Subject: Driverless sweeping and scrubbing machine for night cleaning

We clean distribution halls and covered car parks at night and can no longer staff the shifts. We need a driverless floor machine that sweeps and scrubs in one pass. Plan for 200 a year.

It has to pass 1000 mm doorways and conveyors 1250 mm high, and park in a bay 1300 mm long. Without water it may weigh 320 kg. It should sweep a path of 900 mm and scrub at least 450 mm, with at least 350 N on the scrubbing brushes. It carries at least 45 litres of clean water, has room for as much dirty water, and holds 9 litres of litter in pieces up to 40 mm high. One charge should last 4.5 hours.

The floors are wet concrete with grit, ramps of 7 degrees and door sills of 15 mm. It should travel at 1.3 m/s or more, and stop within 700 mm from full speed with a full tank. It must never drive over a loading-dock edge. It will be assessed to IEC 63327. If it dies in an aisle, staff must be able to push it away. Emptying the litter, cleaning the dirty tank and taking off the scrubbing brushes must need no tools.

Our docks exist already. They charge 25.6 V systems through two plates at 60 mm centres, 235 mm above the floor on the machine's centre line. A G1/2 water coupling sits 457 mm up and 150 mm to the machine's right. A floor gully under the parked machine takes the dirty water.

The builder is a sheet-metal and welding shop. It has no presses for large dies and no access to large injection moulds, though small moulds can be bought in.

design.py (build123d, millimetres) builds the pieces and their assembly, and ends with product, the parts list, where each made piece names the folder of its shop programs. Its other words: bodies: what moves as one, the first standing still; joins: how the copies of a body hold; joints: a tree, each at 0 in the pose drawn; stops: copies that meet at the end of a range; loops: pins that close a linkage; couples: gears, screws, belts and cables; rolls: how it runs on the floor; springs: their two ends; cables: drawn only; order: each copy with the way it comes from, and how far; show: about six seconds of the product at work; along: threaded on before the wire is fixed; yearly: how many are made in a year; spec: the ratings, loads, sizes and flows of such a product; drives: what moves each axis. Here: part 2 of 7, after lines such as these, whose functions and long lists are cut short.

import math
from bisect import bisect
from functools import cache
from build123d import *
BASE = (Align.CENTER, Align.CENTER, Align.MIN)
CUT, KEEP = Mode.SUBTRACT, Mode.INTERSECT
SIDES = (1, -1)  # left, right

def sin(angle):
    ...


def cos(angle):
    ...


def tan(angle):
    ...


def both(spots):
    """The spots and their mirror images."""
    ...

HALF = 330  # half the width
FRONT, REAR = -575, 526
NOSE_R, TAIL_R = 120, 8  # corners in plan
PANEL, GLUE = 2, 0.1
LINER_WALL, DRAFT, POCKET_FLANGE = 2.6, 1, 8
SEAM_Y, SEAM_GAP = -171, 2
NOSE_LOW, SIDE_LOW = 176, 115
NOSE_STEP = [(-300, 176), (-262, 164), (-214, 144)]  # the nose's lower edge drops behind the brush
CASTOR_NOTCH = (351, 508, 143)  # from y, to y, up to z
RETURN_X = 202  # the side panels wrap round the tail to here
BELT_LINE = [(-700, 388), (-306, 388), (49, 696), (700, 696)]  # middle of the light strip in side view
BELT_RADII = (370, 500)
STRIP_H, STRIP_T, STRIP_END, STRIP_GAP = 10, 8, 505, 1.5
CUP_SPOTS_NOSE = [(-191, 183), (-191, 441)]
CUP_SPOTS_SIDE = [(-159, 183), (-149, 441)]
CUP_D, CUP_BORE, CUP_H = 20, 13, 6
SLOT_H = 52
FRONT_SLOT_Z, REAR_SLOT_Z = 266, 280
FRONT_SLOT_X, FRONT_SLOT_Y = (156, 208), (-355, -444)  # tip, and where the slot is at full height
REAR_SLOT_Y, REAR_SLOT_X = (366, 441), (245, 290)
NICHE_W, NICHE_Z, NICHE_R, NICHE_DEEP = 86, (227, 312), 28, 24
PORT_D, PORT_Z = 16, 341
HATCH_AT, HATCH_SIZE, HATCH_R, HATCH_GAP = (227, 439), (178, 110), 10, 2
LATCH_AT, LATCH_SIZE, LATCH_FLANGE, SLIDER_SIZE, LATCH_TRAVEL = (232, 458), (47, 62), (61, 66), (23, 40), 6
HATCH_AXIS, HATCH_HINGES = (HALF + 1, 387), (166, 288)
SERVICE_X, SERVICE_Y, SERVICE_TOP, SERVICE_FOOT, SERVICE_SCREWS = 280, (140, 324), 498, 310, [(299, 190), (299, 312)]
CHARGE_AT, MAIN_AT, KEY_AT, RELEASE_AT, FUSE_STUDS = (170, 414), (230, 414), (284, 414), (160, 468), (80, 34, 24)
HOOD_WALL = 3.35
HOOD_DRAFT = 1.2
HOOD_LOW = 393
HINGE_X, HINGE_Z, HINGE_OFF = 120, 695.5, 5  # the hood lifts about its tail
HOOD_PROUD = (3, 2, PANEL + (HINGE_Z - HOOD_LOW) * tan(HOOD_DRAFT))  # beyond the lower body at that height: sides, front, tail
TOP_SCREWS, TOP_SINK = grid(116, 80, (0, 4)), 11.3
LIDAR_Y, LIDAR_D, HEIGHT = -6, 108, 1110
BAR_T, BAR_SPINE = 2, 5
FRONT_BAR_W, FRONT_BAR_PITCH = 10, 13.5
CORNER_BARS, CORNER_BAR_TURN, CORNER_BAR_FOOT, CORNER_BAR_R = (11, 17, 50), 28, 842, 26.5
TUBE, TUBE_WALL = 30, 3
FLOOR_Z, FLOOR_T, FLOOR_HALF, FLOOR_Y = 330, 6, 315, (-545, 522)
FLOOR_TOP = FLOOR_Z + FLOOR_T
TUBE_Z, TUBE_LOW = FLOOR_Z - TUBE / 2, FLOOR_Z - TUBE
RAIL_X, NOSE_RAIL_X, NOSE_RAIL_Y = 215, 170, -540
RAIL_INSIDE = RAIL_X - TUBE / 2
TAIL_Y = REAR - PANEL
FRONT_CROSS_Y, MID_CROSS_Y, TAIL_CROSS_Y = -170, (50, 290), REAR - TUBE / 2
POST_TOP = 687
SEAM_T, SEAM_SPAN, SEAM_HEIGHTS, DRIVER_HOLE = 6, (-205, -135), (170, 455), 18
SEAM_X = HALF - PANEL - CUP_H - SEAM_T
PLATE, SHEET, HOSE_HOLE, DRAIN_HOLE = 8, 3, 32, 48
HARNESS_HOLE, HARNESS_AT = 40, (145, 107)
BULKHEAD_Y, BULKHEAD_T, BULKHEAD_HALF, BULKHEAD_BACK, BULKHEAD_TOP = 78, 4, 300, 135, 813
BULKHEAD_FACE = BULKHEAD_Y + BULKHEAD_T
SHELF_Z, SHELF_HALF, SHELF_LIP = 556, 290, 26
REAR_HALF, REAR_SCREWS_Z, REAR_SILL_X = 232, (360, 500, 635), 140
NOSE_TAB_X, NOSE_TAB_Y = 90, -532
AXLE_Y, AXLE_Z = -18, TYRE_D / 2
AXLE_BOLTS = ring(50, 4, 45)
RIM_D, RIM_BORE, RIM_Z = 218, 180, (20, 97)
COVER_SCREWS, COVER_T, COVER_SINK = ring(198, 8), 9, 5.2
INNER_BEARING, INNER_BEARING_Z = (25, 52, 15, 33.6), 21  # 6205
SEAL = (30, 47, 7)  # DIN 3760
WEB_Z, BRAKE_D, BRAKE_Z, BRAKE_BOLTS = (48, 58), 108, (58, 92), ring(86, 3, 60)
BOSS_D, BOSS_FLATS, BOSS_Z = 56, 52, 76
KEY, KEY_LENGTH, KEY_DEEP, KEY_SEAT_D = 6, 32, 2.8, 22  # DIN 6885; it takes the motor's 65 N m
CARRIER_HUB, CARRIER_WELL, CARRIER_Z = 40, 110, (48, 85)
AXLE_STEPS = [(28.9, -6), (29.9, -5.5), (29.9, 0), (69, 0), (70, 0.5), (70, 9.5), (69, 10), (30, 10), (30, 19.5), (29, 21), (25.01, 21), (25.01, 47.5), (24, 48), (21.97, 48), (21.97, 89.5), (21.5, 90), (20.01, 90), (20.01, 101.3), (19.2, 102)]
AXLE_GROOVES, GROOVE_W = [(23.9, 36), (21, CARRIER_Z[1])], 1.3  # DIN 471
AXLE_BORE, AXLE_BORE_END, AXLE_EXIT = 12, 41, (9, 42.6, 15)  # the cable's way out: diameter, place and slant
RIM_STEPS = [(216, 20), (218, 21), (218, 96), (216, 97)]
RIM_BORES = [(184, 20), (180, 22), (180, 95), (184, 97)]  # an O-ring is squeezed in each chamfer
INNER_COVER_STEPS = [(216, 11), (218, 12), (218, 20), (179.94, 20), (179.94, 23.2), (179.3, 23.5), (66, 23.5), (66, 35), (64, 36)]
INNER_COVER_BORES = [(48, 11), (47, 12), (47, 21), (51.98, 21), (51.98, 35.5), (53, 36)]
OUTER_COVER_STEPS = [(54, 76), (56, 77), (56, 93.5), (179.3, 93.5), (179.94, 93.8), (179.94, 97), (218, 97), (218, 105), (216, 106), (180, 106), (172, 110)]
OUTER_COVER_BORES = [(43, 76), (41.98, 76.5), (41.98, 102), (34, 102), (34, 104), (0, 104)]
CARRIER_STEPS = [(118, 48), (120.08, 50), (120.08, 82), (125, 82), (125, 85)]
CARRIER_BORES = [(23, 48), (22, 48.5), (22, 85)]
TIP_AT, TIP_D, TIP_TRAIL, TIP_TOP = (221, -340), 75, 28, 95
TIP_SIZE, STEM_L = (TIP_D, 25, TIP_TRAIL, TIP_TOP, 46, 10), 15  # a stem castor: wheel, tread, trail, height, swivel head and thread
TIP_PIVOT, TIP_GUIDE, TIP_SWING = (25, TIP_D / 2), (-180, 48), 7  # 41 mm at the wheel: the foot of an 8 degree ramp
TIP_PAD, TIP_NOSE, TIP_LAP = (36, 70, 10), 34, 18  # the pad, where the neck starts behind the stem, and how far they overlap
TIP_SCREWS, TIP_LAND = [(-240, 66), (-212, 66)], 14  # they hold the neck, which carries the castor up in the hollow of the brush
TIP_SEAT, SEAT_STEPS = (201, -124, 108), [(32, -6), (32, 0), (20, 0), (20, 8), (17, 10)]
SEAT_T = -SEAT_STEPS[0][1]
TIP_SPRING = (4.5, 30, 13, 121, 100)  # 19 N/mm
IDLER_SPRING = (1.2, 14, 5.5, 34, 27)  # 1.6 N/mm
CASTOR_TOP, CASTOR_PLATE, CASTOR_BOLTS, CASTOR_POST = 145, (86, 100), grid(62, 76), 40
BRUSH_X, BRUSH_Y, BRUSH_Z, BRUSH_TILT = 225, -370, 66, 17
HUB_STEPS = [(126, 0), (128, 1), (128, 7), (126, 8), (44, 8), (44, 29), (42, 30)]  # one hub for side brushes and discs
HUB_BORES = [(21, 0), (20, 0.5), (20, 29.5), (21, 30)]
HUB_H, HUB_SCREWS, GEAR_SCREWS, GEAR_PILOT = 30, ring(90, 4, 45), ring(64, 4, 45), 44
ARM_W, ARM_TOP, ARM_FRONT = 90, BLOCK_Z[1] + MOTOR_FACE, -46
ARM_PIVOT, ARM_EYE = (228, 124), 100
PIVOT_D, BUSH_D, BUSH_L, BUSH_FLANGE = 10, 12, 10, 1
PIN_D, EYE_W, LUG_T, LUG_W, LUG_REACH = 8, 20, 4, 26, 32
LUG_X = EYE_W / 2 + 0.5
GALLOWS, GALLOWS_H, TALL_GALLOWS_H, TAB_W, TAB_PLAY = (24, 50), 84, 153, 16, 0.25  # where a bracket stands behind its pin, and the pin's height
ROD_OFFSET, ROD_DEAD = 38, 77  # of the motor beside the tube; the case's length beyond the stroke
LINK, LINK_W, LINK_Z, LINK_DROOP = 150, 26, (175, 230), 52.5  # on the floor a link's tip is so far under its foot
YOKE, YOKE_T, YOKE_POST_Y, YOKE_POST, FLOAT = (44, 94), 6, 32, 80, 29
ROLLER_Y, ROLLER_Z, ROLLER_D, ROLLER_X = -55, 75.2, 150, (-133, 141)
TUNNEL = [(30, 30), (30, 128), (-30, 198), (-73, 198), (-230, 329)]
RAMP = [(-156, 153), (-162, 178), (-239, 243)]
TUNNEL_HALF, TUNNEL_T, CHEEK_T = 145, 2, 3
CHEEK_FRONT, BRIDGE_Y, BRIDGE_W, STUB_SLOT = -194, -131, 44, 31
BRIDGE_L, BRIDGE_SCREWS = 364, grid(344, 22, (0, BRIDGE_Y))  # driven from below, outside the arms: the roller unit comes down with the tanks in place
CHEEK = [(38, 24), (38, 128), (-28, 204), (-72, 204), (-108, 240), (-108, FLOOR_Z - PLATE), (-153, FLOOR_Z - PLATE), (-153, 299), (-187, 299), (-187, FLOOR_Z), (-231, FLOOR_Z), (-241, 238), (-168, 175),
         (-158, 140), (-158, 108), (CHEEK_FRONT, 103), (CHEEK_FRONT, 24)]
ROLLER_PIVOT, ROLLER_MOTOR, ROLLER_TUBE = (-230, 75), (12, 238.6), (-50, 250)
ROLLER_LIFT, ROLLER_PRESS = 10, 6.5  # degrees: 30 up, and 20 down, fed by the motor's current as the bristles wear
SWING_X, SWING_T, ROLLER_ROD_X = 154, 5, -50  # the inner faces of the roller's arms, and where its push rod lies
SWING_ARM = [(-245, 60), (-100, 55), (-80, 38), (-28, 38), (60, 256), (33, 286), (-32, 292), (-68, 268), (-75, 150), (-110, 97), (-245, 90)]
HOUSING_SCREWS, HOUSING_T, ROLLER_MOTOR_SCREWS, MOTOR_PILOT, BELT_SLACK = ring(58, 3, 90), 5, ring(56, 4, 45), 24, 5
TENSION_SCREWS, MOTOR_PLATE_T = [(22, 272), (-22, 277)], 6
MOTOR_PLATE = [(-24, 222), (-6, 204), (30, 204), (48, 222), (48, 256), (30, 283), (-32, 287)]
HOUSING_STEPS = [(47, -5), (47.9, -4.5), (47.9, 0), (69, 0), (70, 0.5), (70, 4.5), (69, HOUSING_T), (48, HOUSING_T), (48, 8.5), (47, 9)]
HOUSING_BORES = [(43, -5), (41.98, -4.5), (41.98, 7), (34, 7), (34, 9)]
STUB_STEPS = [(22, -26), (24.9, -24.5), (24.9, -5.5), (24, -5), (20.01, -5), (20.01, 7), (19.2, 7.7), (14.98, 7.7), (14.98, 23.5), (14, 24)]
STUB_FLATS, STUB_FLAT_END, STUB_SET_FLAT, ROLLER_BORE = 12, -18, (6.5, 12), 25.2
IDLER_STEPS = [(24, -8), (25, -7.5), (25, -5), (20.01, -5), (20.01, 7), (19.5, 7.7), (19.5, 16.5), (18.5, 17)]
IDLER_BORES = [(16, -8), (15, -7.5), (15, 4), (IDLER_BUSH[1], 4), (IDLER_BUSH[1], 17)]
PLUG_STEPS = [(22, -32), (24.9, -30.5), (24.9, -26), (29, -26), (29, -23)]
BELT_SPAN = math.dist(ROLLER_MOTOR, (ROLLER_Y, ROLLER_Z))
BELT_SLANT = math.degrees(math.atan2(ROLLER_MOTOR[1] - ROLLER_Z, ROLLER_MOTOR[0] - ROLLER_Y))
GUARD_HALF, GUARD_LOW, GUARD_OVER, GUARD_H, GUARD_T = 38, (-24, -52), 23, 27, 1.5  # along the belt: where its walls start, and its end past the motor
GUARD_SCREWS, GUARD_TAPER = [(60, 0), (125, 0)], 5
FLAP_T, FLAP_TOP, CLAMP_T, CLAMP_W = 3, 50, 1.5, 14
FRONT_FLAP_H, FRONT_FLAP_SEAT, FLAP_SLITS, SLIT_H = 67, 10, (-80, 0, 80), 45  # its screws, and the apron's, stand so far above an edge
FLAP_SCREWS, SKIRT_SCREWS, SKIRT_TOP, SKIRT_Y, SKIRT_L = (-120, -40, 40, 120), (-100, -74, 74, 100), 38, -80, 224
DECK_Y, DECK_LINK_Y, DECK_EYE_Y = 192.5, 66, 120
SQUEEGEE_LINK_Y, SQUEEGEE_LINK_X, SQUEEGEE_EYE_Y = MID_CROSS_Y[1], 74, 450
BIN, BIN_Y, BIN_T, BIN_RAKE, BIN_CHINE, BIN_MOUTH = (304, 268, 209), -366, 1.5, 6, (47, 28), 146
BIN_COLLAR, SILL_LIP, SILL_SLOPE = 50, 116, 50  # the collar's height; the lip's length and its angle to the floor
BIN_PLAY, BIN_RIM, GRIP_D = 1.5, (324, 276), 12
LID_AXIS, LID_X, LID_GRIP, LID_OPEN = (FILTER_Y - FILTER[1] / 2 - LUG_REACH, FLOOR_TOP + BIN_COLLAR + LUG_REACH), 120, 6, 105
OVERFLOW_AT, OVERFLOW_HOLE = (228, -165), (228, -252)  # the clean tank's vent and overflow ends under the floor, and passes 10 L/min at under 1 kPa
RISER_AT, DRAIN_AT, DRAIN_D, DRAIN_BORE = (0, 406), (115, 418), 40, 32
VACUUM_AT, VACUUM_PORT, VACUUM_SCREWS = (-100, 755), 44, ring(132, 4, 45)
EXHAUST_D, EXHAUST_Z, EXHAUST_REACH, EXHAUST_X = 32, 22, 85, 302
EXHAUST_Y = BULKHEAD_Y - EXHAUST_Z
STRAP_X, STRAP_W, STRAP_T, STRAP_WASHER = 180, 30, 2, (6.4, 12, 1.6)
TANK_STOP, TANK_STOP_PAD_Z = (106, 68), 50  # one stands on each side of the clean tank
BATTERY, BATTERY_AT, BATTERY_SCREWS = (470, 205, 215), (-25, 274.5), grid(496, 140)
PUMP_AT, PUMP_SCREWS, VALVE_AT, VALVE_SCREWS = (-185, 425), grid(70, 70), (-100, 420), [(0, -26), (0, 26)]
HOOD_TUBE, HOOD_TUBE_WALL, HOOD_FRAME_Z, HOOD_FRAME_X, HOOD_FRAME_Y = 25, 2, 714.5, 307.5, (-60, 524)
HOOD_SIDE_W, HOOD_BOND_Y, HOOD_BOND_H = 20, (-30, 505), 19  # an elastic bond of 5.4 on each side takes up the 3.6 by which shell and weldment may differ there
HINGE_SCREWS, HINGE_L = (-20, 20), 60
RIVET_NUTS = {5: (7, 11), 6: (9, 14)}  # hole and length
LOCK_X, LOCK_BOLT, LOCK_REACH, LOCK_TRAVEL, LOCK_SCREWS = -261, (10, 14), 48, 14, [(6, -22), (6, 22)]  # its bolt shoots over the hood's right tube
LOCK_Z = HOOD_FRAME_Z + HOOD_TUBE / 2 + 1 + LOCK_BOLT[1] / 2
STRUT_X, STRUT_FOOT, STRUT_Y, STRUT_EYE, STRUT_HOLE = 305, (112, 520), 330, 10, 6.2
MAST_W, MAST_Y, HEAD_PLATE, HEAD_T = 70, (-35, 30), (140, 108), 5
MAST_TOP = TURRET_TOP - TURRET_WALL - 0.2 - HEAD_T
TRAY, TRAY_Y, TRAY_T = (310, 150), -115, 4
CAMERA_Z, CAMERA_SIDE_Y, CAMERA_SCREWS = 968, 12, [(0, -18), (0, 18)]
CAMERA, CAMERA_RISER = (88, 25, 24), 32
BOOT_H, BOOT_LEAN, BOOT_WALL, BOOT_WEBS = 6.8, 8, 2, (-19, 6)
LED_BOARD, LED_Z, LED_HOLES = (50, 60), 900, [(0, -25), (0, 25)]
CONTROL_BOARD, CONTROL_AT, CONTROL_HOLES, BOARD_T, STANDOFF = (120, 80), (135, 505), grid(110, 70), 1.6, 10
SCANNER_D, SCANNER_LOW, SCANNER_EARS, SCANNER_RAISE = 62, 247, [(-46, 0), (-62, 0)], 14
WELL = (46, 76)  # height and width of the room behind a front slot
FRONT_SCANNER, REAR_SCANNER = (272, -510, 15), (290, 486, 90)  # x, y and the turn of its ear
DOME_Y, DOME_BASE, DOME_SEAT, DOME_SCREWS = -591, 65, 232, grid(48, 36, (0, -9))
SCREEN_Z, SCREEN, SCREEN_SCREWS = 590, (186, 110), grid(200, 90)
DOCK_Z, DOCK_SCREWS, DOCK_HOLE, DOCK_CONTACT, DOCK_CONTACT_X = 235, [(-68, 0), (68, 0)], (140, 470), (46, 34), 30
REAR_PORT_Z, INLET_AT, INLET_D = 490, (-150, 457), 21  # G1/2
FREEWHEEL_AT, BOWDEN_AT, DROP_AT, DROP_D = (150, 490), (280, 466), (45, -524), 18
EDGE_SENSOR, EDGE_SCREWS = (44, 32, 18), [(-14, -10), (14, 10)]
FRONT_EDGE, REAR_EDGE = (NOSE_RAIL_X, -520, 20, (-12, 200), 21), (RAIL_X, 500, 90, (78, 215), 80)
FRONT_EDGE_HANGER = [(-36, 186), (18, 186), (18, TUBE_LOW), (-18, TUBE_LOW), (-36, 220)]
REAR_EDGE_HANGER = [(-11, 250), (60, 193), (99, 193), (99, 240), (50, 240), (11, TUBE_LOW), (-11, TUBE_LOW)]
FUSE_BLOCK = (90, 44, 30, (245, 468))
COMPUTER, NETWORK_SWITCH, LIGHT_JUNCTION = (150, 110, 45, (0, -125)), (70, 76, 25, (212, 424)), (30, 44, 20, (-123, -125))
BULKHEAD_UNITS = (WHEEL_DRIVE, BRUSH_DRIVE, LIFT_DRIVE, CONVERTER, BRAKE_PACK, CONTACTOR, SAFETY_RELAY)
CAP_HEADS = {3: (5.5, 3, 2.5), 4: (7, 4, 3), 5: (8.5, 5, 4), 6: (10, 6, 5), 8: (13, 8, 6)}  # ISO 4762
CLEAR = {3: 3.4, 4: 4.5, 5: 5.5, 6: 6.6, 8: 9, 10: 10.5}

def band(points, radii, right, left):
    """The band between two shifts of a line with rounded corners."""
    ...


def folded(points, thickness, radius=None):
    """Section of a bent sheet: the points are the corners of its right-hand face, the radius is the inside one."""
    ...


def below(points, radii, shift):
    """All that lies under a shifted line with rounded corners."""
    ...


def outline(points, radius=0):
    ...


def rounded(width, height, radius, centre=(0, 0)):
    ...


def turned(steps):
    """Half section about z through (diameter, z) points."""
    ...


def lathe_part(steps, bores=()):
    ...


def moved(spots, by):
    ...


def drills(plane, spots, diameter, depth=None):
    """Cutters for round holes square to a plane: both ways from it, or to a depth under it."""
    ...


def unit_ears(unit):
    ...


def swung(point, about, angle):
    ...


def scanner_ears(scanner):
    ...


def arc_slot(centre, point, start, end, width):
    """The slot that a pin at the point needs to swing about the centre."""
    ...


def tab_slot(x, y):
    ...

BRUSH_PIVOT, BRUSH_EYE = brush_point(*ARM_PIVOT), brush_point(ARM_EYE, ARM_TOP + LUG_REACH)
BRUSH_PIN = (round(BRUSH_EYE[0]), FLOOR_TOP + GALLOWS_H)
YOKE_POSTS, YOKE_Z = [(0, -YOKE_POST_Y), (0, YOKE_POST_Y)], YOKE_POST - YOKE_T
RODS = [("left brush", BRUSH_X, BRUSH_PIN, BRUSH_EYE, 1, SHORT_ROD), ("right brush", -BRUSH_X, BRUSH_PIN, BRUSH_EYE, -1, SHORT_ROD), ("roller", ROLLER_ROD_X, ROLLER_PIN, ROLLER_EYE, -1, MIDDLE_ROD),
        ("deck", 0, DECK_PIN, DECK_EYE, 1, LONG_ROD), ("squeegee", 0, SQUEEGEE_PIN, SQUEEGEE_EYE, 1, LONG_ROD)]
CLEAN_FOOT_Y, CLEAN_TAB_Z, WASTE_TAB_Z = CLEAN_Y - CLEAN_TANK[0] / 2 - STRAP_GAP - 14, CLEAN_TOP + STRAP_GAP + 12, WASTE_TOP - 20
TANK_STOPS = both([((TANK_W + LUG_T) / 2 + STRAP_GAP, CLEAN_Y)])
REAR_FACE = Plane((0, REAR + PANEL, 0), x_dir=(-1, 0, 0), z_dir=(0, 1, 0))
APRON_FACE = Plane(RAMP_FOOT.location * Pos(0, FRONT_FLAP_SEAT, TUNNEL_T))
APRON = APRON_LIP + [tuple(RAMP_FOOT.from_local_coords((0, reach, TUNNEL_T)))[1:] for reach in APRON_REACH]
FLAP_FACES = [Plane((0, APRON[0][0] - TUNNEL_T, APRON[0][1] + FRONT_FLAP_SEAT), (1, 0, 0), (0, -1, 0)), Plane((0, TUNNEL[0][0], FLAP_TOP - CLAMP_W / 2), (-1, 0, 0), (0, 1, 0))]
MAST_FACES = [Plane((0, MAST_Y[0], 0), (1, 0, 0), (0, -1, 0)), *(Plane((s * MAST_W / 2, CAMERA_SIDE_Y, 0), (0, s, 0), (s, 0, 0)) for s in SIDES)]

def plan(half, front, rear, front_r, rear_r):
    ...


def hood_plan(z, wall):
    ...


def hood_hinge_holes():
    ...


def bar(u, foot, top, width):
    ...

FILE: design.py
def corner_comb_half():
    return CORNER_BAR_TURN + math.degrees(math.atan(FRONT_BAR_W / 2 / CORNER_BAR_R)) + 2


def make_corner_light_comb():
    half, radii = corner_comb_half(), (CORNER_BAR_R - 3, CORNER_BAR_R + BAR_T + 1)
    with BuildPart() as bars:
        Cylinder(radii[1], BAR_SPINE, align=BASE)
        for k, high in enumerate(CORNER_BARS, -1):
            loft([Rot(0, 0, k * CORNER_BAR_TURN) * (Plane.YZ.offset(r) * bar(0, BAR_SPINE / 2, high, FRONT_BAR_W * r / CORNER_BAR_R)) for r in radii], ruled=True)
    with BuildPart() as comb:
        revolve(Rot(0, 0, -half) * (Plane.XZ * rounded(BAR_T, 4 * max(CORNER_BARS), 0, (CORNER_BAR_R + BAR_T / 2, 0))), Axis.Z, 2 * half)
        add(bars.part, mode=KEEP)
    return comb.part


def make_light_strip():
    with BuildPart() as strip:
        loft([hood_plan(z, 0.3) for z in (370, 720)], ruled=True)
        loft([hood_plan(z, 0.3 + STRIP_T) for z in (360, 730)], ruled=True, mode=CUT)
        extrude(Plane.YZ * band(BELT_LINE, BELT_RADII, -STRIP_H / 2, STRIP_H / 2 - 0.1), amount=400, both=True, mode=KEEP)
        split(bisect_by=Plane.XZ.offset(-STRIP_END), keep=Keep.TOP)
    return strip.part


# ---------------------------------------------------------------- lower body
def slot_end(tip, full, far, z, grown=0):
    """One end of a scanner slot: a half ellipse, then full height as far as the corner."""
    with BuildSketch() as sketch:
        with Locations((full, z)):
            Ellipse(abs(tip - full) + grown, SLOT_H / 2 + grown)
        with Locations(((full + far) / 2, z)):
            Rectangle(abs(far - full), SLOT_H + 2 * grown)
    return sketch.sketch


def corner_slot(side, across, along, end_y, z, depth, grown=0):
    """The cutter of a slot that runs round a corner."""
    way = math.copysign(1, end_y)
    with BuildPart() as cutter:
        extrude(Plane.XZ.offset(-end_y) * slot_end(side * across[0], side * across[1], side * (HALF + 20), z, grown), amount=depth, both=True)
        extrude(Plane.YZ.offset(side * HALF) * slot_end(*along, end_y + way * 20, z, grown), amount=depth, both=True)
    return cutter.part


def niche_outline(grown=0):
    low, high = NICHE_Z
    with BuildSketch() as sketch:
        with Locations((0, (low + high) / 2)):
            Rectangle(NICHE_W + 2 * grown, high - low + 2 * grown)
        fillet(sketch.vertices().group_by(Axis.Y)[-1], NICHE_R + grown)
        fillet(sketch.vertices().group_by(Axis.Y)[0], 2 + grown)
    return sketch.sketch


def make_nose():
    back = SEAM_Y - SEAM_GAP / 2
    with BuildPart() as nose:
        extrude(folded([(-HALF, back), (-HALF, FRONT), (HALF, FRONT), (HALF, back)], PANEL, NOSE_R - PANEL), amount=600, dir=(0, 0, 1))
        extrude(Plane.YZ * below(BELT_LINE, BELT_RADII, -STRIP_H / 2 - STRIP_GAP), amount=400, both=True, mode=KEEP)
        extrude(Plane.YZ * below([(FRONT - 10, NOSE_LOW), *NOSE_STEP, (0, NOSE_STEP[-1][1])], (100, 100, 15), 0), amount=400, both=True, mode=CUT)
        for side in SIDES:
            add(corner_slot(side, FRONT_SLOT_X, FRONT_SLOT_Y, FRONT, FRONT_SLOT_Z, 50), mode=CUT)
        extrude(Plane.XZ.offset(-FRONT) * niche_outline(), amount=10, both=True, mode=CUT)
        add(drills(Plane.XZ, [(0, PORT_Z)], PORT_D + 0.4) + drills(Plane.YZ, CUP_SPOTS_NOSE, CUP_BORE), mode=CUT)
    return nose.part


def side_panel(side):
    y0, y1, notch = CASTOR_NOTCH
    corners = [(side * HALF, SEAM_Y + SEAM_GAP / 2), (side * HALF, REAR), (side * RETURN_X, REAR)][::side]
    with BuildPart() as panel:
        extrude(Plane.XY.offset(SIDE_LOW) * folded(corners, PANEL, TAIL_R - PANEL), amount=700, dir=(0, 0, 1))
        extrude(Plane.YZ * below(BELT_LINE, BELT_RADII, -STRIP_H / 2 - STRIP_GAP), amount=400, both=True, mode=KEEP)
        extrude(Plane.YZ * rounded(y1 - y0, 2 * notch, 3, ((y0 + y1) / 2, 0)), amount=400, both=True, mode=CUT)
        add(corner_slot(side, REAR_SLOT_X, REAR_SLOT_Y, REAR, REAR_SLOT_Z, 15), mode=CUT)
        add(drills(Plane.YZ, CUP_SPOTS_SIDE, CUP_BORE) + drills(Plane.XZ, [(side * RAIL_X, z) for z in REAR_SCREWS_Z], CLEAR[6]), mode=CUT)
    return panel.part


def make_left_panel():
    with BuildPart() as panel:
        add(side_panel(1))
        extrude(Plane.YZ * rounded(*HATCH_SIZE, HATCH_R, HATCH_AT), amount=400, mode=CUT)
    return panel.part


def make_right_panel():
    return side_panel(-1)


def rear_panel_screws():
    return both([(RAIL_X, z) for z in REAR_SCREWS_Z] + [(REAR_SILL_X, TUBE_Z)])


def make_rear_panel():
    top = BELT_LINE[-1][1] - STRIP_H / 2 - STRIP_GAP
    with BuildPart() as panel:
        extrude(REAR_FACE * rounded(2 * REAR_HALF, top - SIDE_LOW, 4, (0, (top + SIDE_LOW) / 2)), amount=-PANEL)
        extrude(REAR_FACE * rounded(SCREEN[0] + 1, SCREEN[1] + 1, 3, (0, SCREEN_Z)), amount=-PANEL, mode=CUT)
        with BuildSketch(REAR_FACE):
            with Locations((0, 400)), GridLocations(90, 12, 3, 5):
                SlotOverall(70, 5)
        extrude(amount=-PANEL, mode=CUT)
        add(drills(REAR_FACE, rear_panel_screws() + both([(HINGE_X + u, POST_TOP - TUBE / 2) for u in HINGE_SCREWS]), CLEAR[6]), mode=CUT)
        add(drills(REAR_FACE, moved(SCREEN_SCREWS, (0, SCREEN_Z)) + moved(DOCK_SCREWS, (0, DOCK_Z)), CLEAR[4]), mode=CUT)
        add(drills(REAR_FACE, [(0, REAR_PORT_Z)], PORT_D + 0.4) + drills(REAR_FACE, [(0, DOCK_Z)], 30), mode=CUT)
        add(drills(REAR_FACE, [(-INLET_AT[0], INLET_AT[1])], INLET_D + 0.5) + drills(REAR_FACE, [(-FREEWHEEL_AT[0], FREEWHEEL_AT[1])], 22.5), mode=CUT)
    return panel.part


CUP_STEPS = [(CUP_D, 0), (CUP_D, CUP_H)]
CUP_BORES = [(CLEAR[6], 0), (CLEAR[6], 2), (CUP_BORE, 2), (CUP_BORE, CUP_H)]


def make_screw_cup():
    with BuildPart() as cup:
        revolve(turned(CUP_STEPS + CUP_BORES[::-1]), Axis.Z)
    return cup.part


def make_nose_tab():
    length = NOSE_TAB_Y + 12 - FRONT - PANEL
    with BuildPart() as tab:
        with BuildSketch():
            with Locations((0, 12 - length / 2)):
                Rectangle(40, length)
            fillet(vertices().group_by(Axis.Y)[-1], 6)
            Circle(CLEAR[6] / 2, mode=CUT)
        extrude(amount=SHEET)
    return tab.part


def corner_way(side):
    return Vector(side, -1).normalized()


def pocket_room(side, wall):
    """The two troughs that run into a front corner slot, and the well round its scanner."""
    (x_tip, x_full), (y_tip, y_full), r = FRONT_SLOT_X, FRONT_SLOT_Y, SLOT_H / 2
    front, flank = math.degrees(math.asin(r / (x_full - x_tip))), math.degrees(math.asin(r / (y_tip - y_full)))
    troughs = [((side * x_full, FRONT), (side * cos(front), sin(front)), (side * sin(front), -cos(front))), ((side * HALF, y_full), (-side * sin(flank), -cos(flank)), (side * cos(flank), -sin(flank)))]
    well = Plane((side * FRONT_SCANNER[0], FRONT_SCANNER[1], FRONT_SLOT_Z), x_dir=(0, 0, 1), z_dir=corner_way(side))
    with BuildPart() as room:
        for at, along, outward in troughs:
            with BuildSketch(Plane((*at, FRONT_SLOT_Z), x_dir=outward, z_dir=along)):
                with BuildLine():
                    back = CenterArc((0, 0), r + wall, 90 + DRAFT, 180 - 2 * DRAFT)
                    Polyline(back @ 1, back @ 1 + (back % 1) * 100, back @ 0 - (back % 0) * 100, back @ 0)
                make_face()
            extrude(amount=190, both=True)
        extrude(well.offset(40) * rounded(WELL[0] + 2 * wall, WELL[1] + 2 * wall, 4 + wall), amount=-40 - WELL[1] / 2 - wall, taper=DRAFT)
    return room.part


def inner_plan(inset):
    return plan(HALF - inset, FRONT + inset, REAR - inset, NOSE_R - inset, max(TAIL_R - inset, 0.5))


def scanner_way(side):
    return drills(Plane.XY.offset(FLOOR_Z), [(side * FRONT_SCANNER[0], FRONT_SCANNER[1])], SCANNER_D + 2, FLOOR_Z - FRONT_SLOT_Z)


def scanner_pocket(side):
    with BuildPart() as flange:
        add(corner_slot(side, FRONT_SLOT_X, FRONT_SLOT_Y, FRONT, FRONT_SLOT_Z, 50, POCKET_FLANGE))
        extrude(inner_plan(PANEL + GLUE + LINER_WALL), amount=400, mode=CUT)
    with BuildPart() as pocket:
        add([pocket_room(side, LINER_WALL), flange.part])
        extrude(inner_plan(PANEL + GLUE), amount=400, mode=KEEP)
        add([pocket_room(side, 0), *scanner_way(side)], mode=CUT)
    return pocket.part


def make_left_pocket():
    return scanner_pocket(1)


def make_right_pocket():
    return scanner_pocket(-1)


def make_slot_frame():
    x, y = HALF - PANEL, REAR - PANEL
    with BuildPart() as frame:
        extrude(folded([(x, 300), (x, y), (200, y)], SHEET, TAIL_R - PANEL - SHEET), amount=50, both=True)
        add(corner_slot(1, REAR_SLOT_X, REAR_SLOT_Y, REAR, 0, 15, 8), mode=KEEP)
        add(corner_slot(1, REAR_SLOT_X, REAR_SLOT_Y, REAR, 0, 20), mode=CUT)
    return frame.part


NICHE_FACE = Plane.XZ.offset(-FRONT - PANEL - GLUE)


def niche_room(wall=0):
    with BuildPart() as room:
        extrude(NICHE_FACE * niche_outline(wall + 0.5), amount=PANEL - NICHE_DEEP - wall, taper=DRAFT)
    return room.part


def make_dome_niche():
    with BuildPart() as niche:
        add(niche_room(LINER_WALL))
        extrude(NICHE_FACE * niche_outline(POCKET_FLANGE), amount=-LINER_WALL)
        add([niche_room(), *drills(Plane.XZ, [(0, DOME_SEAT + 18)], 14)], mode=CUT)
    return niche.part


def make_dome_shelf():
    with BuildPart() as shelf:
        extrude(rounded(DOME_BASE - 4, DOME_BASE - 4, 6), amount=DOME_SEAT - NICHE_Z[0])
        add(drills(Plane.XY, DOME_SCREWS, CLEAR[3]), mode=CUT)
    return shelf.part


def make_hatch():
    (width, height), (y, z) = HATCH_SIZE, HATCH_AT
    low, high = HATCH_AXIS[1] + 3, z + height / 2 - HATCH_GAP
    with BuildPart() as hatch:
        with BuildSketch():
            add(rounded(width - 2 * HATCH_GAP, high - low, HATCH_R - HATCH_GAP, (y, (low + high) / 2)))
            add(rounded(LATCH_SIZE[0] + 0.4, LATCH_SIZE[1] + 0.4, 2, LATCH_AT), mode=CUT)
        extrude(amount=PANEL)
    return hatch.part


def make_socket_box():
    (front, rear), back = SERVICE_Y, SERVICE_X - SHEET
    with BuildPart() as box:
        extrude(Plane.XZ.offset(-front) * folded([(back, SERVICE_TOP), (back, FLOOR_TOP), (SERVICE_FOOT, FLOOR_TOP)], SHEET), amount=rear - front, dir=(0, 1, 0))
        extrude(Plane.YZ * rounded(FUSE_STUDS[0] + 1, FUSE_STUDS[1] + 1, 2, FUSE_BLOCK[3]), amount=HALF, mode=CUT)
        add(drills(Plane.YZ, [CHARGE_AT], 30.5) + drills(Plane.YZ, [MAIN_AT, KEY_AT, RELEASE_AT], 22.5) + drills(Plane.YZ, unit_ears(FUSE_BLOCK), 4), mode=CUT)
        add(drills(Plane.XY, SERVICE_SCREWS, CLEAR[5]), mode=CUT)
    return box.part


# ---------------------------------------------------------------- frame (welded, then powder coated
def tube(length, size=TUBE, wall=TUBE_WALL, width=None):
    """Tube along z, from 0; square, unless it has a width of its own."""
    width = width or size
    with BuildPart() as piece:
        with BuildSketch():
            RectangleRounded(width, size, wall + 1)
            RectangleRounded(width - 2 * wall, size - 2 * wall, 1, mode=CUT)
        extrude(amount=length)
    return piece.part


def drilled_tube(length, spots, thread, size=TUBE, wall=TUBE_WALL, top=()):
    """Square tube with holes for rivet nuts at places along it: in its +y wall, and in its +x wall."""
    hole = RIVET_NUTS[thread][0]
    with BuildPart() as piece:
        add(tube(length, size, wall))
        add(drills(Plane((0, size / 2, 0), (0, 0, 1), (0, 1, 0)), [(z, 0) for z in spots], hole, wall + 1), mode=CUT)
        if top:
            add(drills(Plane.YZ.offset(size / 2), [(0, z) for z in top], hole, wall + 1), mode=CUT)
    return piece.part


def make_rail():
    return tube(TAIL_Y - FRONT_CROSS_Y - TUBE / 2)


def make_nose_rail():
    return tube(FRONT_CROSS_Y - TUBE / 2 - NOSE_RAIL_Y)


def make_front_cross_tube():
    return tube(2 * SEAM_X)


def make_cross_tube():
    return tube(2 * RAIL_INSIDE)


def make_sill_tube():
    return drilled_tube(2 * RAIL_INSIDE, [RAIL_INSIDE + s * REAR_SILL_X for s in SIDES], 6)


def make_hinge_tube():
    return drilled_tube(2 * RAIL_INSIDE, [RAIL_INSIDE + s * (HINGE_X + u) for s in SIDES for u in HINGE_SCREWS], 6, top=[RAIL_INSIDE + s * STRAP_X for s in SIDES])


def make_rear_post():
    return drilled_tube(POST_TOP - FLOOR_TOP, [z - FLOOR_TOP for z in REAR_SCREWS_Z], 6)


def make_castor_post():
    return tube(FLOOR_Z - CASTOR_TOP - PLATE, CASTOR_POST)


def make_castor_pad():
    with BuildPart() as pad:
        extrude(rounded(*CASTOR_PLATE, 8), amount=PLATE)
        add(drills(Plane.XY, CASTOR_BOLTS, CLEAR[8]) + drills(Plane.XY, [(0, 0)], 12), mode=CUT)
    return pad.part


def rod_window(x, y, side=1):
    """The floor's opening for a push rod with its motor."""
    return rounded(ROD_OFFSET + 50, 48, 20, (x + side * ROD_OFFSET / 2, y))


def make_floor():
    front, rear = FLOOR_Y
    half = [(238, front), (238, -497), (183, -497), (183, -398), (FLOOR_HALF, -398), (FLOOR_HALF, 452), (255, 452), (255, rear)]
    with BuildPart() as floor:
        with BuildSketch():
            add(outline(half + [(-x, y) for x, y in half[::-1]], 6))
            add(rounded(BIN[0] + 2 * BIN_PLAY, BIN[1] + 2 * BIN_PLAY, 2, (0, BIN_Y)), mode=CUT)
            for side in SIDES:
                add(rod_window(side * BRUSH_X, BRUSH_PIN[0], side), mode=CUT)
                add([tab_slot(x + side * (LUG_X + LUG_T / 2), pin[0] + sum(GALLOWS) / 2) for _, x, pin, *_ in RODS], mode=CUT)
                add(tab_slot(side * (LID_X + (LID_GRIP + LUG_T) / 2), LID_AXIS[0] + TAB_W / 4), mode=CUT)
            add([rod_window(0, DECK_EYE_Y), rod_window(0, SQUEEGEE_EYE_Y), *(tab_slot(*spot) for spot in TANK_STOPS)], mode=CUT)
            add(rounded(50, 70, 20, (0, RISER_AT[1] + 8)), mode=CUT)
            add(rounded(300, 110, 30, (0, -35)), mode=CUT)
            add(rounded(2 * (FLOOR_HALF - EXHAUST_X) + EXHAUST_D + 2, EXHAUST_D + 2, EXHAUST_D / 2, (FLOOR_HALF, EXHAUST_Y)), mode=CUT)
        extrude(amount=FLOOR_T)
        add(drills(Plane.XY, [VALVE_AT, DOCK_HOLE, OVERFLOW_HOLE], HOSE_HOLE) + drills(Plane.XY, [DRAIN_AT], DRAIN_HOLE) + drills(Plane.XY, both([HARNESS_AT]), HARNESS_HOLE), mode=CUT)
        add(drills(Plane.XY, moved(BATTERY_SCREWS, BATTERY_AT), 6) + drills(Plane.XY, unit_ears(NETWORK_SWITCH), 4) + drills(Plane.XY, both([DROP_AT]), DROP_D + 0.5), mode=CUT)
        add(drills(Plane.XY, both([(NOSE_TAB_X, NOSE_TAB_Y), (STRAP_X, CLEAN_FOOT_Y)]) + BRIDGE_SCREWS, 6), mode=CUT)
        add(drills(Plane.XY, both(scanner_ears(FRONT_SCANNER) + scanner_ears(REAR_SCANNER)) + moved(PUMP_SCREWS, PUMP_AT) + moved(VALVE_SCREWS, VALVE_AT) + SERVICE_SCREWS, 5), mode=CUT)
    return floor.part


def make_seam_plate():
    (y0, y1), (z0, z1) = SEAM_SPAN, SEAM_HEIGHTS
    with BuildPart() as plate:
        extrude(outline([(y0, z0), (y1 - 13, z0), (y1, z0 + 36), (y1, z1), (y0, z1)], 6), amount=SEAM_T)  # one corner is cut back to pass the tyre
        add(drills(Plane.XY, CUP_SPOTS_NOSE + CUP_SPOTS_SIDE, 6), mode=CUT)
        add(drills(Plane.XY, [BRUSH_PIVOT], DRIVER_HOLE), mode=CUT)  # for the brush arm's pivot screw and its driver
    return plate.part

def make_wheel_hanger():
    nose, low, jaw, rear = TIP_GUIDE[0] - 20, TIP_GUIDE[1] - 16, TIP_GUIDE[1] + 41, DECK_LINK_Y + 20
    brow, throat, roof = TIP_SEAT[1] - 18, TIP_SEAT[1] + 30, TIP_SEAT[2] + TIP_SPRING[4] + SEAT_T
    corners = [(nose, low), (TIP_PIVOT[0] + 15, TIP_PIVOT[1] - TIP_LAND), (rear, LINK_Z[0] - 20), (rear, TUBE_LOW), (brow, TUBE_LOW), (brow, roof), (throat, roof), (throat, jaw), (nose, jaw)]
    with BuildPart() as hanger:
        with BuildSketch():
            Polygon(*corners, align=None)
            fillet(vertices().filter_by_position(Axis.Y, 0, roof).filter_by(lambda v: v.X != brow), 10)
            add(arc_slot(TIP_PIVOT, TIP_GUIDE, 0, -TIP_SWING, BUSH_D + 0.3), mode=CUT)
            add(rounded(80, 50, 20, (AXLE_Y, 222)), mode=CUT)
        extrude(amount=PLATE)
        add(drills(Plane.XY, [(AXLE_Y, AXLE_Z)], SEAL[0] + 0.2) + drills(Plane.XY, moved(AXLE_BOLTS, (AXLE_Y, AXLE_Z)), CLEAR[8]), mode=CUT)
        add(drills(Plane.XY, [(DECK_LINK_Y, z) for z in LINK_Z], 8) + drills(Plane.XY, [TIP_PIVOT], BUSH_D), mode=CUT)
        add(drills(Plane.XY, TENSION_SCREWS, DRIVER_HOLE + BELT_SLACK), mode=CUT)
    return hanger.part


def make_anti_tip_rocker():
    (y, z), (_, seat, top), (first, level), land = TIP_PIVOT, TIP_SEAT, TIP_SCREWS[0], TIP_LAND
    corners = [(first - land, level - land), (TIP_GUIDE[0] - 8, TIP_GUIDE[1] - land), (y + land, z - land), (y + land, z + land), (seat + 45, level + land),
               (seat + 18, top - SEAT_T), (seat - 18, top - SEAT_T), (seat - 26, level + land), (first - land, level + land)]
    with BuildPart() as rocker:
        extrude(outline(corners, 4), amount=PLATE)
        add(drills(Plane.XY, [TIP_PIVOT, TIP_GUIDE, *TIP_SCREWS], 8), mode=CUT)
    return rocker.part


def make_anti_tip_neck():
    nose, top, (last, level), land = TIP_AT[1] + TIP_NOSE, TIP_TOP + TIP_PAD[2], TIP_SCREWS[-1], TIP_LAND
    corners = [(nose, TIP_D + 7), (nose + 21, TIP_D), (nose + 44, level - land), (last + land, level - land), (last + land, level + land), (nose + TIP_LAP, top), (nose, top)]
    with BuildPart() as neck:
        extrude(outline(corners, 2), amount=PLATE)
        add(drills(Plane.XY, TIP_SCREWS, 8.4), mode=CUT)
    return neck.part


def make_anti_tip_pad():
    (width, length, thickness), tail = TIP_PAD, TIP_NOSE + TIP_LAP
    with BuildPart() as pad:
        with BuildSketch():
            add(rounded(width, length, 8, (0, tail - length / 2)))
            add(rounded(PLATE + TAB_PLAY, 2 * TIP_LAP, 0, (0, tail)), mode=CUT)
        extrude(amount=thickness)
        Hole(TIP_SIZE[-1] / 2)
    return pad.part


def make_spring_seat():
    return lathe_part(SEAT_STEPS)


def coil(spring):
    wire, outside, _, _, fitted = spring
    return round_tube(outside, wire, fitted)


def make_anti_tip_spring():
    return coil(TIP_SPRING)


def hanging_lug(reach, left, right, holes, diameter):
    """A plate that hangs from a tube, with its lowest hole at the origin."""
    with BuildPart() as lug:
        with BuildSketch():
            Polygon((-15, -15), (15, -15), (right, reach), (left, reach), align=None)
            fillet(vertices().group_by(Axis.Y)[0], 12)
        extrude(amount=PLATE)
        add(drills(Plane.XY, [(0, z) for z in holes], diameter), mode=CUT)
    return lug.part


def make_brush_lug():
    return hanging_lug(TUBE_LOW - BRUSH_PIVOT[1], -15, 32, [0], BUSH_D)


def make_roller_lug():
    return hanging_lug(CHEEK_FRONT - ROLLER_PIVOT[0], -26, 26, [0], 8)


def make_squeegee_lug():
    return hanging_lug(TUBE_LOW - LINK_Z[0], -15, 15, [0, LINK_Z[1] - LINK_Z[0]], 8)


def eye_plate(hole):
    with BuildPart() as lug:
        with BuildSketch():
            Circle(LUG_W / 2)
            Rectangle(LUG_W, LUG_REACH, align=(Align.CENTER, Align.MAX))
            Circle(hole / 2, mode=CUT)
        extrude(amount=LUG_T / 2, both=True)
    return lug.part


def make_eye_lug():
    return eye_plate(PIN_D + 0.3)


def make_gas_spring_lug():
    """Only the pin's thread passes: the nut draws its shoulder against the lug, and the eye stays free."""
    return eye_plate(STRUT_HOLE)


def gallows_plate(height):
    near, far = GALLOWS
    with BuildPart() as gallows:
        with BuildSketch():
            Polygon((-12, -11), (near, -11), (near, -height), (far, -height), (far, 15), (-12, 15), align=None)
            fillet(vertices().filter_by_position(Axis.Y, -20, 20).filter_by(lambda v: v.X != near), 10)
            fillet(vertices().filter_by(lambda v: abs(v.X - near) < 0.1 and v.Y > 1 - height), 3)
            add(rounded(TAB_W, 2 * FLOOR_T - 2, 0, ((near + far) / 2, -height)))
            Circle(PIN_D / 2 + 0.15, mode=CUT)
        extrude(amount=LUG_T / 2, both=True)
    return gallows.part


def make_gallows():
    return gallows_plate(GALLOWS_H)


def make_tall_gallows():
    return gallows_plate(TALL_GALLOWS_H)


def make_lid_bracket():
    """The open filter box leans on its upper edge, past centre."""
    horn, foot = [swung((LUG_REACH, v), (0, 0), LID_OPEN) for v in (4, 16)], FLOOR_TOP - LID_AXIS[1]
    with BuildPart() as bracket:
        with BuildSketch():
            Polygon((-12, foot), (20, foot), (12, 10), *horn, (-12, -LUG_REACH), align=None)
            add(rounded(TAB_W, 2 * FLOOR_T - 2, 0, (TAB_W / 4, foot)))
            Circle(CLEAR[6] / 2 - 0.2, mode=CUT)
        extrude(amount=LUG_T / 2, both=True)
    return bracket.part


def make_tank_stop():
    with BuildPart() as post:
        with BuildSketch():
            Rectangle(*TANK_STOP, align=(Align.CENTER, Align.MIN))
            fillet(vertices().group_by(Axis.Y)[-1], 6)
            Rectangle(TAB_W, 2 * FLOOR_T - 2)
        extrude(amount=LUG_T / 2, both=True)
    return post.part


def edge_hanger(corners, mount):
    *_, seat, dip = mount
    with BuildPart() as hanger:
        extrude(outline(corners, 2), amount=LUG_T / 2, both=True)
        add(drills(Plane.XY, moved([swung(spot, (0, 0), -dip) for spot in EDGE_SCREWS], seat), 4), mode=CUT)
    return hanger.part


def make_front_sensor_hanger():
    return edge_hanger(FRONT_EDGE_HANGER, FRONT_EDGE)


def make_rear_sensor_hanger():
    return edge_hanger(REAR_EDGE_HANGER, REAR_EDGE)


def make_bin_collar():
    """One half of the wall round the floor's opening, on which the bin hangs."""
    x, y = BIN[0] / 2 + BIN_PLAY + PANEL, BIN[1] / 2 + BIN_PLAY + PANEL
    with BuildPart() as collar:
        extrude(folded([(TAB_PLAY, -y), (x, -y), (x, y), (TAB_PLAY, y)], PANEL), amount=BIN_COLLAR, dir=(0, 0, 1))
    return collar.part


def make_bulkhead():
    x, y, back = BULKHEAD_HALF, BULKHEAD_Y, BULKHEAD_BACK
    half = [(x + 5, FLOOR_TOP), (x + 5, SHELF_Z - 6), (SHELF_HALF, SHELF_Z - 6), (SHELF_HALF, 740), (245, BULKHEAD_TOP)]
    with BuildPart() as bulkhead:
        extrude(folded([(-x, back), (-x, y), (x, y), (x, back)], BULKHEAD_T), amount=BULKHEAD_TOP, dir=(0, 0, 1))
        extrude(Plane.XZ * outline(half + [(-u, v) for u, v in half[::-1]]), amount=200, both=True, mode=KEEP)
        add(drills(Plane.YZ, [STRUT_FOOT], CLEAR[6]), mode=CUT)
        add(drills(Plane.XZ, [ear for unit in BULKHEAD_UNITS for ear in unit_ears(unit)] + moved(LOCK_SCREWS, (LOCK_X, LOCK_Z)), 4), mode=CUT)
        add(drills(Plane.XZ, moved(CONTROL_HOLES, CONTROL_AT), 4.2) + drills(Plane.XZ, [BOWDEN_AT], 6), mode=CUT)
        add(drills(Plane.XZ, both([(STRAP_X, CLEAN_TAB_Z), (STRAP_X, WASTE_TAB_Z)]) + moved(VACUUM_SCREWS, VACUUM_AT), 4), mode=CUT)
        extrude(Plane.XZ * rounded(VACUUM_PORT + 10, 2 * (BULKHEAD_TOP - VACUUM_AT[1]) + VACUUM_PORT + 10, VACUUM_PORT / 2, (VACUUM_AT[0], BULKHEAD_TOP)), amount=200, both=True, mode=CUT)
        extrude(Plane.XZ * rounded(120, 70, 20, (75, 745)), amount=200, both=True, mode=CUT)
    return bulkhead.part


def make_shelf():
    x, top = SHELF_HALF, SHELF_Z + SHELF_LIP
    with BuildPart() as shelf:
        extrude(Plane.XZ.offset(-BULKHEAD_FACE) * folded([(-x, top), (-x, SHELF_Z), (x, SHELF_Z), (x, top)], SHEET), amount=TAIL_Y - TUBE - BULKHEAD_FACE, dir=(0, 1, 0))
        add(drills(Plane.XY, [RISER_AT], 54) + drills(Plane.XY, [DRAIN_AT], 66), mode=CUT)  # it has no opening over the battery or the drives
        add(drills(Plane.XY, moved(BATTERY_SCREWS, BATTERY_AT) + moved(PUMP_SCREWS, PUMP_AT) + moved(VALVE_SCREWS, VALVE_AT) + unit_ears(NETWORK_SWITCH), 9), mode=CUT)  # for the driver
    return shelf.part


def round_tube(diameter, wall, length):
    with BuildPart() as piece:
        Cylinder(diameter / 2, length, align=BASE)
        Hole(diameter / 2 - wall)
    return piece.part


# ---------------------------------------------------------------- hood frame
HOOD_SPAN = 2 * HOOD_FRAME_X - HOOD_SIDE_W


def make_hood_side_tube():
    return tube(HOOD_FRAME_Y[1] - HOOD_FRAME_Y[0] - 6, HOOD_TUBE, HOOD_TUBE_WALL, HOOD_SIDE_W)


def make_hood_bond():
    """The bead between a side tube and the hood's drafted wall."""
    low, high, inside = HOOD_FRAME_Z - HOOD_BOND_H / 2, HOOD_FRAME_Z + HOOD_BOND_H / 2, HOOD_FRAME_X + HOOD_SIDE_W / 2
    wall = [(HALF + HOOD_PROUD[0] - HOOD_WALL - (z - HOOD_LOW) * tan(HOOD_DRAFT), z) for z in (low, high)]
    with BuildPart() as bead:
        extrude(Plane.XZ * outline([(inside, low), *wall, (inside, high)]), amount=(HOOD_BOND_Y[1] - HOOD_BOND_Y[0]) / 2, both=True)
    return bead.part


def make_hood_front_tube():
    return tube(HOOD_SPAN, HOOD_TUBE, HOOD_TUBE_WALL)


def make_hood_rear_tube():
    return drilled_tube(HOOD_SPAN, [HOOD_SPAN / 2 + u for u, _ in hood_hinge_holes()], 5, HOOD_TUBE, HOOD_TUBE_WALL)


def make_mast():
    (front, back), x, foot = MAST_Y, MAST_W / 2, HOOD_FRAME_Z - HOOD_TUBE / 2
    with BuildPart() as mast:
        extrude(Plane.XY.offset(foot) * folded([(-x, back), (-x, front), (x, front), (x, back)], SHEET), amount=MAST_TOP - foot, dir=(0, 0, 1))
        for face in MAST_FACES:
            add(drills(face, moved(CAMERA_SCREWS, (0, CAMERA_Z)), 3, SHEET + 1) + drills(face, moved(LED_HOLES, (0, LED_Z)), 4.2, SHEET + 1), mode=CUT)
        extrude(MAST_FACES[0] * rounded(32, 60, 12, (0, 790)), amount=-SHEET, mode=CUT)
    return mast.part


def make_mast_head():
    with BuildPart() as head:
        extrude(rounded(*HEAD_PLATE, 15, (0, 4)), amount=HEAD_T)
        add(drills(Plane.XY, TOP_SCREWS, 5) + drills(Plane.XY, [(0, LIDAR_Y)], 40), mode=CUT)
    return head.part


def make_camera_boot():
    width, height, _ = CAMERA
    with BuildPart() as boot:
        with BuildSketch():
            RectangleRounded(width, height, 12)
            RectangleRounded(width - 2 * BOOT_WALL, height - 2 * BOOT_WALL, 12 - BOOT_WALL, mode=CUT)
            with Locations(*[(x, 0) for x in BOOT_WEBS]):
                Rectangle(BOOT_WALL, height - BOOT_WALL)
        extrude(amount=2 * BOOT_H)
        split(bisect_by=Plane((0, 0, BOOT_H), z_dir=(0, sin(BOOT_LEAN), cos(BOOT_LEAN))), keep=Keep.BOTTOM)
    return boot.part


def make_computer_tray():
    with BuildPart() as tray:
        extrude(rounded(*TRAY, 10, (0, TRAY_Y)), amount=TRAY_T)
        add(drills(Plane.XY, unit_ears(COMPUTER) + unit_ears(LIGHT_JUNCTION), 4), mode=CUT)
    return tray.part


# ---------------------------------------------------------------- hub motors
def axle_exit():
    """Where the cable's slanted hole opens on the axle, facing outward."""
    _, z, angle = AXLE_EXIT
    return Plane((INNER_BEARING[0] / 2, 0, z), x_dir=(0, 1, 0), z_dir=(cos(angle), 0, sin(angle)))


def make_axle():
    with BuildPart() as axle:
        add(lathe_part(AXLE_STEPS))
        for d, z in AXLE_GROOVES:
            revolve(turned([(d, z), (30, z), (30, z + GROOVE_W), (d, z + GROOVE_W)]), Axis.Z, mode=CUT)
        revolve(turned([(0, -7), (AXLE_BORE, -7), (AXLE_BORE, AXLE_BORE_END), (0, AXLE_BORE_END + AXLE_BORE / 2 / tan(70))]), Axis.Z, mode=CUT)
        add(drills(axle_exit().offset(4), [(0, 0)], AXLE_EXIT[0], 17), mode=CUT)
        add(drills(Plane.XY.offset(10), AXLE_BOLTS, 8, 10), mode=CUT)
        with BuildSketch(Plane.YZ.offset(-KEY_SEAT_D / 2 + 3.5)):
            with Locations((0, sum(CARRIER_Z) / 2)):
                SlotOverall(KEY_LENGTH, KEY, rotation=90)
        extrude(amount=-5, mode=CUT)
    return axle.part


def make_rim():
    with BuildPart() as rim:
        add(lathe_part(RIM_STEPS, RIM_BORES))
        for face in (Plane.XY.offset(RIM_Z[1]), Plane((0, 0, RIM_Z[0]), (1, 0, 0), (0, 0, -1))):
            add(drills(face, COVER_SCREWS, 5, 15), mode=CUT)
    return rim.part


def make_inner_cover():
    with BuildPart() as cover:
        add(lathe_part(INNER_COVER_STEPS, INNER_COVER_BORES))
        with Locations(Plane((0, 0, RIM_Z[0] - COVER_T), (1, 0, 0), (0, 0, -1))), Locations(*COVER_SCREWS):
            CounterBoreHole(CLEAR[5] / 2, 5, COVER_SINK)
    return cover.part


def make_outer_cover():
    with BuildPart() as cover:
        add(lathe_part(OUTER_COVER_STEPS, OUTER_COVER_BORES))
        with Locations(Plane.XY.offset(RIM_Z[1] + COVER_T)), Locations(*COVER_SCREWS):
            CounterBoreHole(CLEAR[5] / 2, 5, COVER_SINK)
        with Locations(*[(s * (BOSS_FLATS / 2 + 5), 0, BOSS_Z) for s in SIDES]):
            Box(10, BOSS_D, 14, align=BASE, mode=CUT)  # flats that drive the brake disc
    return cover.part


def keyway(bore, z0, z1, way=-1):
    """A DIN 6885 keyway in a hub."""
    reach = bore / 2 + KEY_DEEP
    return Solid.make_box(reach, KEY, z1 - z0, Plane((min(0, way * reach), -KEY / 2, z0)))


def make_stator_carrier():
    with BuildPart() as carrier:
        add(lathe_part(CARRIER_STEPS, CARRIER_BORES))
        with BuildSketch(Plane.XY.offset(WEB_Z[1])):  # room for the brake, round the hub
            Circle(CARRIER_WELL / 2)
            Circle(CARRIER_HUB / 2, mode=CUT)
        extrude(amount=CARRIER_Z[1] - WEB_Z[1], mode=CUT)
        add([keyway(KEY_SEAT_D, *CARRIER_Z), *drills(Plane.XY, BRAKE_BOLTS, CLEAR[5]), *drills(Plane.XY, [(40, 0)], 8)], mode=CUT)
    return carrier.part


# ---------------------------------------------------------------- side brushes, roller, deck and squeegee
def make_brush_hub():
    with BuildPart() as hub:
        add(lathe_part(HUB_STEPS, HUB_BORES))
        add([keyway(20, 0, HUB_H, 1), *drills(Plane.XY, HUB_SCREWS, 6)], mode=CUT)
    return hub.part


def make_brush_arm():
    (y, z), x = ARM_PIVOT, ARM_W / 2
    side = [(ARM_FRONT, ARM_TOP + 5), (ARM_FRONT, ARM_TOP - 24), (ARM_EYE, ARM_TOP - 24), (y - 40, z - 16), (y + 15, z - 16), (y + 15, ARM_TOP + 5)]
    with BuildPart() as arm:
        extrude(Plane.XZ * folded([(x, 90), (x, ARM_TOP), (-x, ARM_TOP), (-x, 90)], SHEET), amount=300, both=True)
        extrude(Plane.YZ * outline(side, 4), amount=ARM_W, both=True, mode=KEEP)
        add(drills(Plane.XY, [(0, 0)], GEAR_PILOT + 0.4) + drills(Plane.XY, GEAR_SCREWS, CLEAR[6]) + drills(Plane.YZ, [ARM_PIVOT], 8.3), mode=CUT)
    return arm.part


def tunnel_sheet(section, faces, hole=CLEAR[4], half=TUNNEL_HALF):
    with BuildPart() as sheet:
        extrude(Plane.YZ * folded(section, TUNNEL_T), amount=half, both=True)
        for face in faces:
            add(drills(face.offset(1), [(x, 0) for x in FLAP_SCREWS], hole, TUNNEL_T + 2), mode=CUT)
    return sheet.part


def make_tunnel():
    return tunnel_sheet(TUNNEL, [FLAP_FACES[1]])


def make_ramp():
    return tunnel_sheet(RAMP, [APRON_FACE], 4)


def make_apron():
    return tunnel_sheet(APRON, [FLAP_FACES[0], APRON_FACE.offset(TUNNEL_T)], half=TUNNEL_HALF - 2)


def make_tunnel_bridge():
    with BuildPart() as bridge:
        extrude(rounded(BRIDGE_L, BRIDGE_W, 4, (0, BRIDGE_Y)), amount=PLATE)
        add(drills(Plane.XY, BRIDGE_SCREWS, CLEAR[6]), mode=CUT)
    return bridge.part


def make_tunnel_cheek():
    with BuildPart() as cheek:
        with BuildSketch():
            add(outline(CHEEK, 2))
            add(arc_slot(ROLLER_PIVOT, (ROLLER_Y, ROLLER_Z), -ROLLER_PRESS, ROLLER_LIFT, STUB_SLOT), mode=CUT)
        extrude(amount=CHEEK_T)
        add(drills(Plane.XY, [(SKIRT_Y + y, SKIRT_TOP - CLAMP_W / 2) for y in SKIRT_SCREWS], 4), mode=CUT)
    return cheek.part


def along_belt(spots):
    """Spots measured from the roller's axis, along the belt and across it, as (y, z)."""
    return moved([swung(spot, (0, 0), BELT_SLANT) for spot in spots], (ROLLER_Y, ROLLER_Z))


def make_roller_arm():
    roller = (ROLLER_Y, ROLLER_Z)
    with BuildPart() as arm:
        with BuildSketch():
            add(outline(SWING_ARM, 10))
            for spots, width in ((TENSION_SCREWS, CLEAR[6]), ([ROLLER_MOTOR], MOTOR_PILOT)):  # screws and shaft slide to slacken and tension the belt
                with Locations(*spots):
                    SlotCenterToCenter(2 * BELT_SLACK, width, rotation=BELT_SLANT, mode=CUT)
        extrude(amount=SWING_T)
        add(drills(Plane.XY, [roller], 48.2) + drills(Plane.XY, [ROLLER_PIVOT], BUSH_D), mode=CUT)
        add(drills(Plane.XY, moved(HOUSING_SCREWS, roller), 5) + drills(Plane.XY, along_belt(GUARD_SCREWS), 4), mode=CUT)
    return arm.part


def make_motor_plate():
    with BuildPart() as plate:
        extrude(outline(MOTOR_PLATE, 6), amount=MOTOR_PLATE_T)
        add(drills(Plane.XY, [ROLLER_MOTOR], MOTOR_PILOT) + drills(Plane.XY, TENSION_SCREWS, 6), mode=CUT)
        with Locations(*[(*spot, MOTOR_PLATE_T) for spot in along_belt(moved(ROLLER_MOTOR_SCREWS, (BELT_SPAN, 0)))]):
            CounterSinkHole(CLEAR[5] / 2, TOP_SINK / 2, counter_sink_angle=90)
    return plate.part


def make_roller_tube():
    return tube(2 * SWING_X, HOOD_TUBE, HOOD_TUBE_WALL)


def make_belt_guard():  # open below, so that grit falls out; its rear wall follows the belt
    (rear, front), high, foot, relief = GUARD_LOW, round(BELT_SPAN + GUARD_OVER), CAP_HEADS[5][1] + 1, 2 * GUARD_T + 1
    end, flat = high - 2 * relief, GUARD_HALF - relief
    slant = [swung((u, -flat), (0, 0), GUARD_TAPER) for u in (rear, end)]
    with BuildPart() as guard:
        extrude(Plane.XY.offset(GUARD_H - GUARD_T) * outline([*slant, (end, flat), (front, flat)]), amount=GUARD_T)
        for side, start, turn in ((1, front, 0), (-1, rear, GUARD_TAPER)):
            wall = folded([(side * GUARD_HALF, foot), (side * GUARD_HALF, GUARD_H), (side * (flat - 2), GUARD_H)][::side], GUARD_T)
            extrude(Rot(0, 0, turn) * (Plane.YZ.offset(start) * wall), amount=end - start, dir=(cos(turn), sin(turn), 0))
        extrude(Plane.XZ.offset(-flat) * folded([(high, foot), (high, GUARD_H), (end - 2, GUARD_H)], GUARD_T), amount=flat - slant[1][1], dir=(0, -1, 0))
        add(drills(Plane.XY, GUARD_SCREWS, CLEAR[4]), mode=CUT)
    return guard.part


def make_bearing_housing():
    with BuildPart() as housing:
        add(lathe_part(HOUSING_STEPS, HOUSING_BORES))
        add(drills(Plane.XY, HOUSING_SCREWS, CLEAR[5]), mode=CUT)
    return housing.part


def make_roller_stub():
    flat, start = STUB_SET_FLAT
    with BuildPart() as stub:
        add(lathe_part(STUB_STEPS))
        with Locations(*[(s * (STUB_FLATS / 2 + 5), 0, STUB_FLAT_END - 40) for s in SIDES]):
            Box(10, 30, 40, align=BASE, mode=CUT)
        with Locations((flat + 5, 0, start)):
            Box(10, 20, 30, align=BASE, mode=CUT)
    return stub.part


def make_idler_stub():
    return lathe_part(IDLER_STEPS, IDLER_BORES)


def make_idler_plug():
    with BuildPart() as plug:
        add(lathe_part(PLUG_STEPS))
        add(drills(Plane.XY, [(0, 0)], 6), mode=CUT)
    return plug.part


def make_idler_spring():
    return coil(IDLER_SPRING)


def holed_strip(length, height, thickness, screws):
    """A flap or its clamp strip, hanging from the line of its screws."""
    with BuildPart() as strip:
        extrude(rounded(length, height, 2, (0, (CLAMP_W - height) / 2)), amount=thickness)
        add(drills(Plane.XY, [(u, 0) for u in screws], CLEAR[4]), mode=CUT)
    return strip.part


def make_flap():
    return holed_strip(2 * TUNNEL_HALF - 8, FLAP_TOP - 2, FLAP_T, FLAP_SCREWS)


def make_front_flap():  # slit, so that litter pushes through
    with BuildPart() as flap:
        add(holed_strip(2 * TUNNEL_HALF - 8, FRONT_FLAP_H, FLAP_T, FLAP_SCREWS))
        with BuildSketch():
            with Locations(*[(x, CLAMP_W / 2 - FRONT_FLAP_H) for x in FLAP_SLITS]):
                SlotOverall(2 * SLIT_H, FLAP_T, rotation=90)
        extrude(amount=FLAP_T, mode=CUT)
    return flap.part


def make_flap_strip():
    return holed_strip(2 * TUNNEL_HALF - 8, CLAMP_W, CLAMP_T, FLAP_SCREWS)


def make_skirt():
    return holed_strip(SKIRT_L, SKIRT_TOP - 2, FLAP_T, SKIRT_SCREWS)


def make_skirt_strip():
    return holed_strip(SKIRT_L, CLAMP_W, CLAMP_T, SKIRT_SCREWS)


def make_link():
    with BuildPart() as link:
        with BuildSketch():
            SlotCenterPoint((LINK / 2, 0), (0, 0), LINK_W)
        extrude(amount=PLATE / 2, both=True)
        add(drills(Plane.XY, [(0, 0), (LINK, 0)], BUSH_D), mode=CUT)
    return link.part


def make_yoke():
    with BuildPart() as yoke:
        extrude(rounded(*YOKE, 12), amount=YOKE_T)
        add(drills(Plane.XY, YOKE_POSTS, CLEAR[10]), mode=CUT)
        extrude(rounded(2 * LUG_X, EYE_W + 12, 8), amount=YOKE_T, mode=CUT)
    return yoke.part
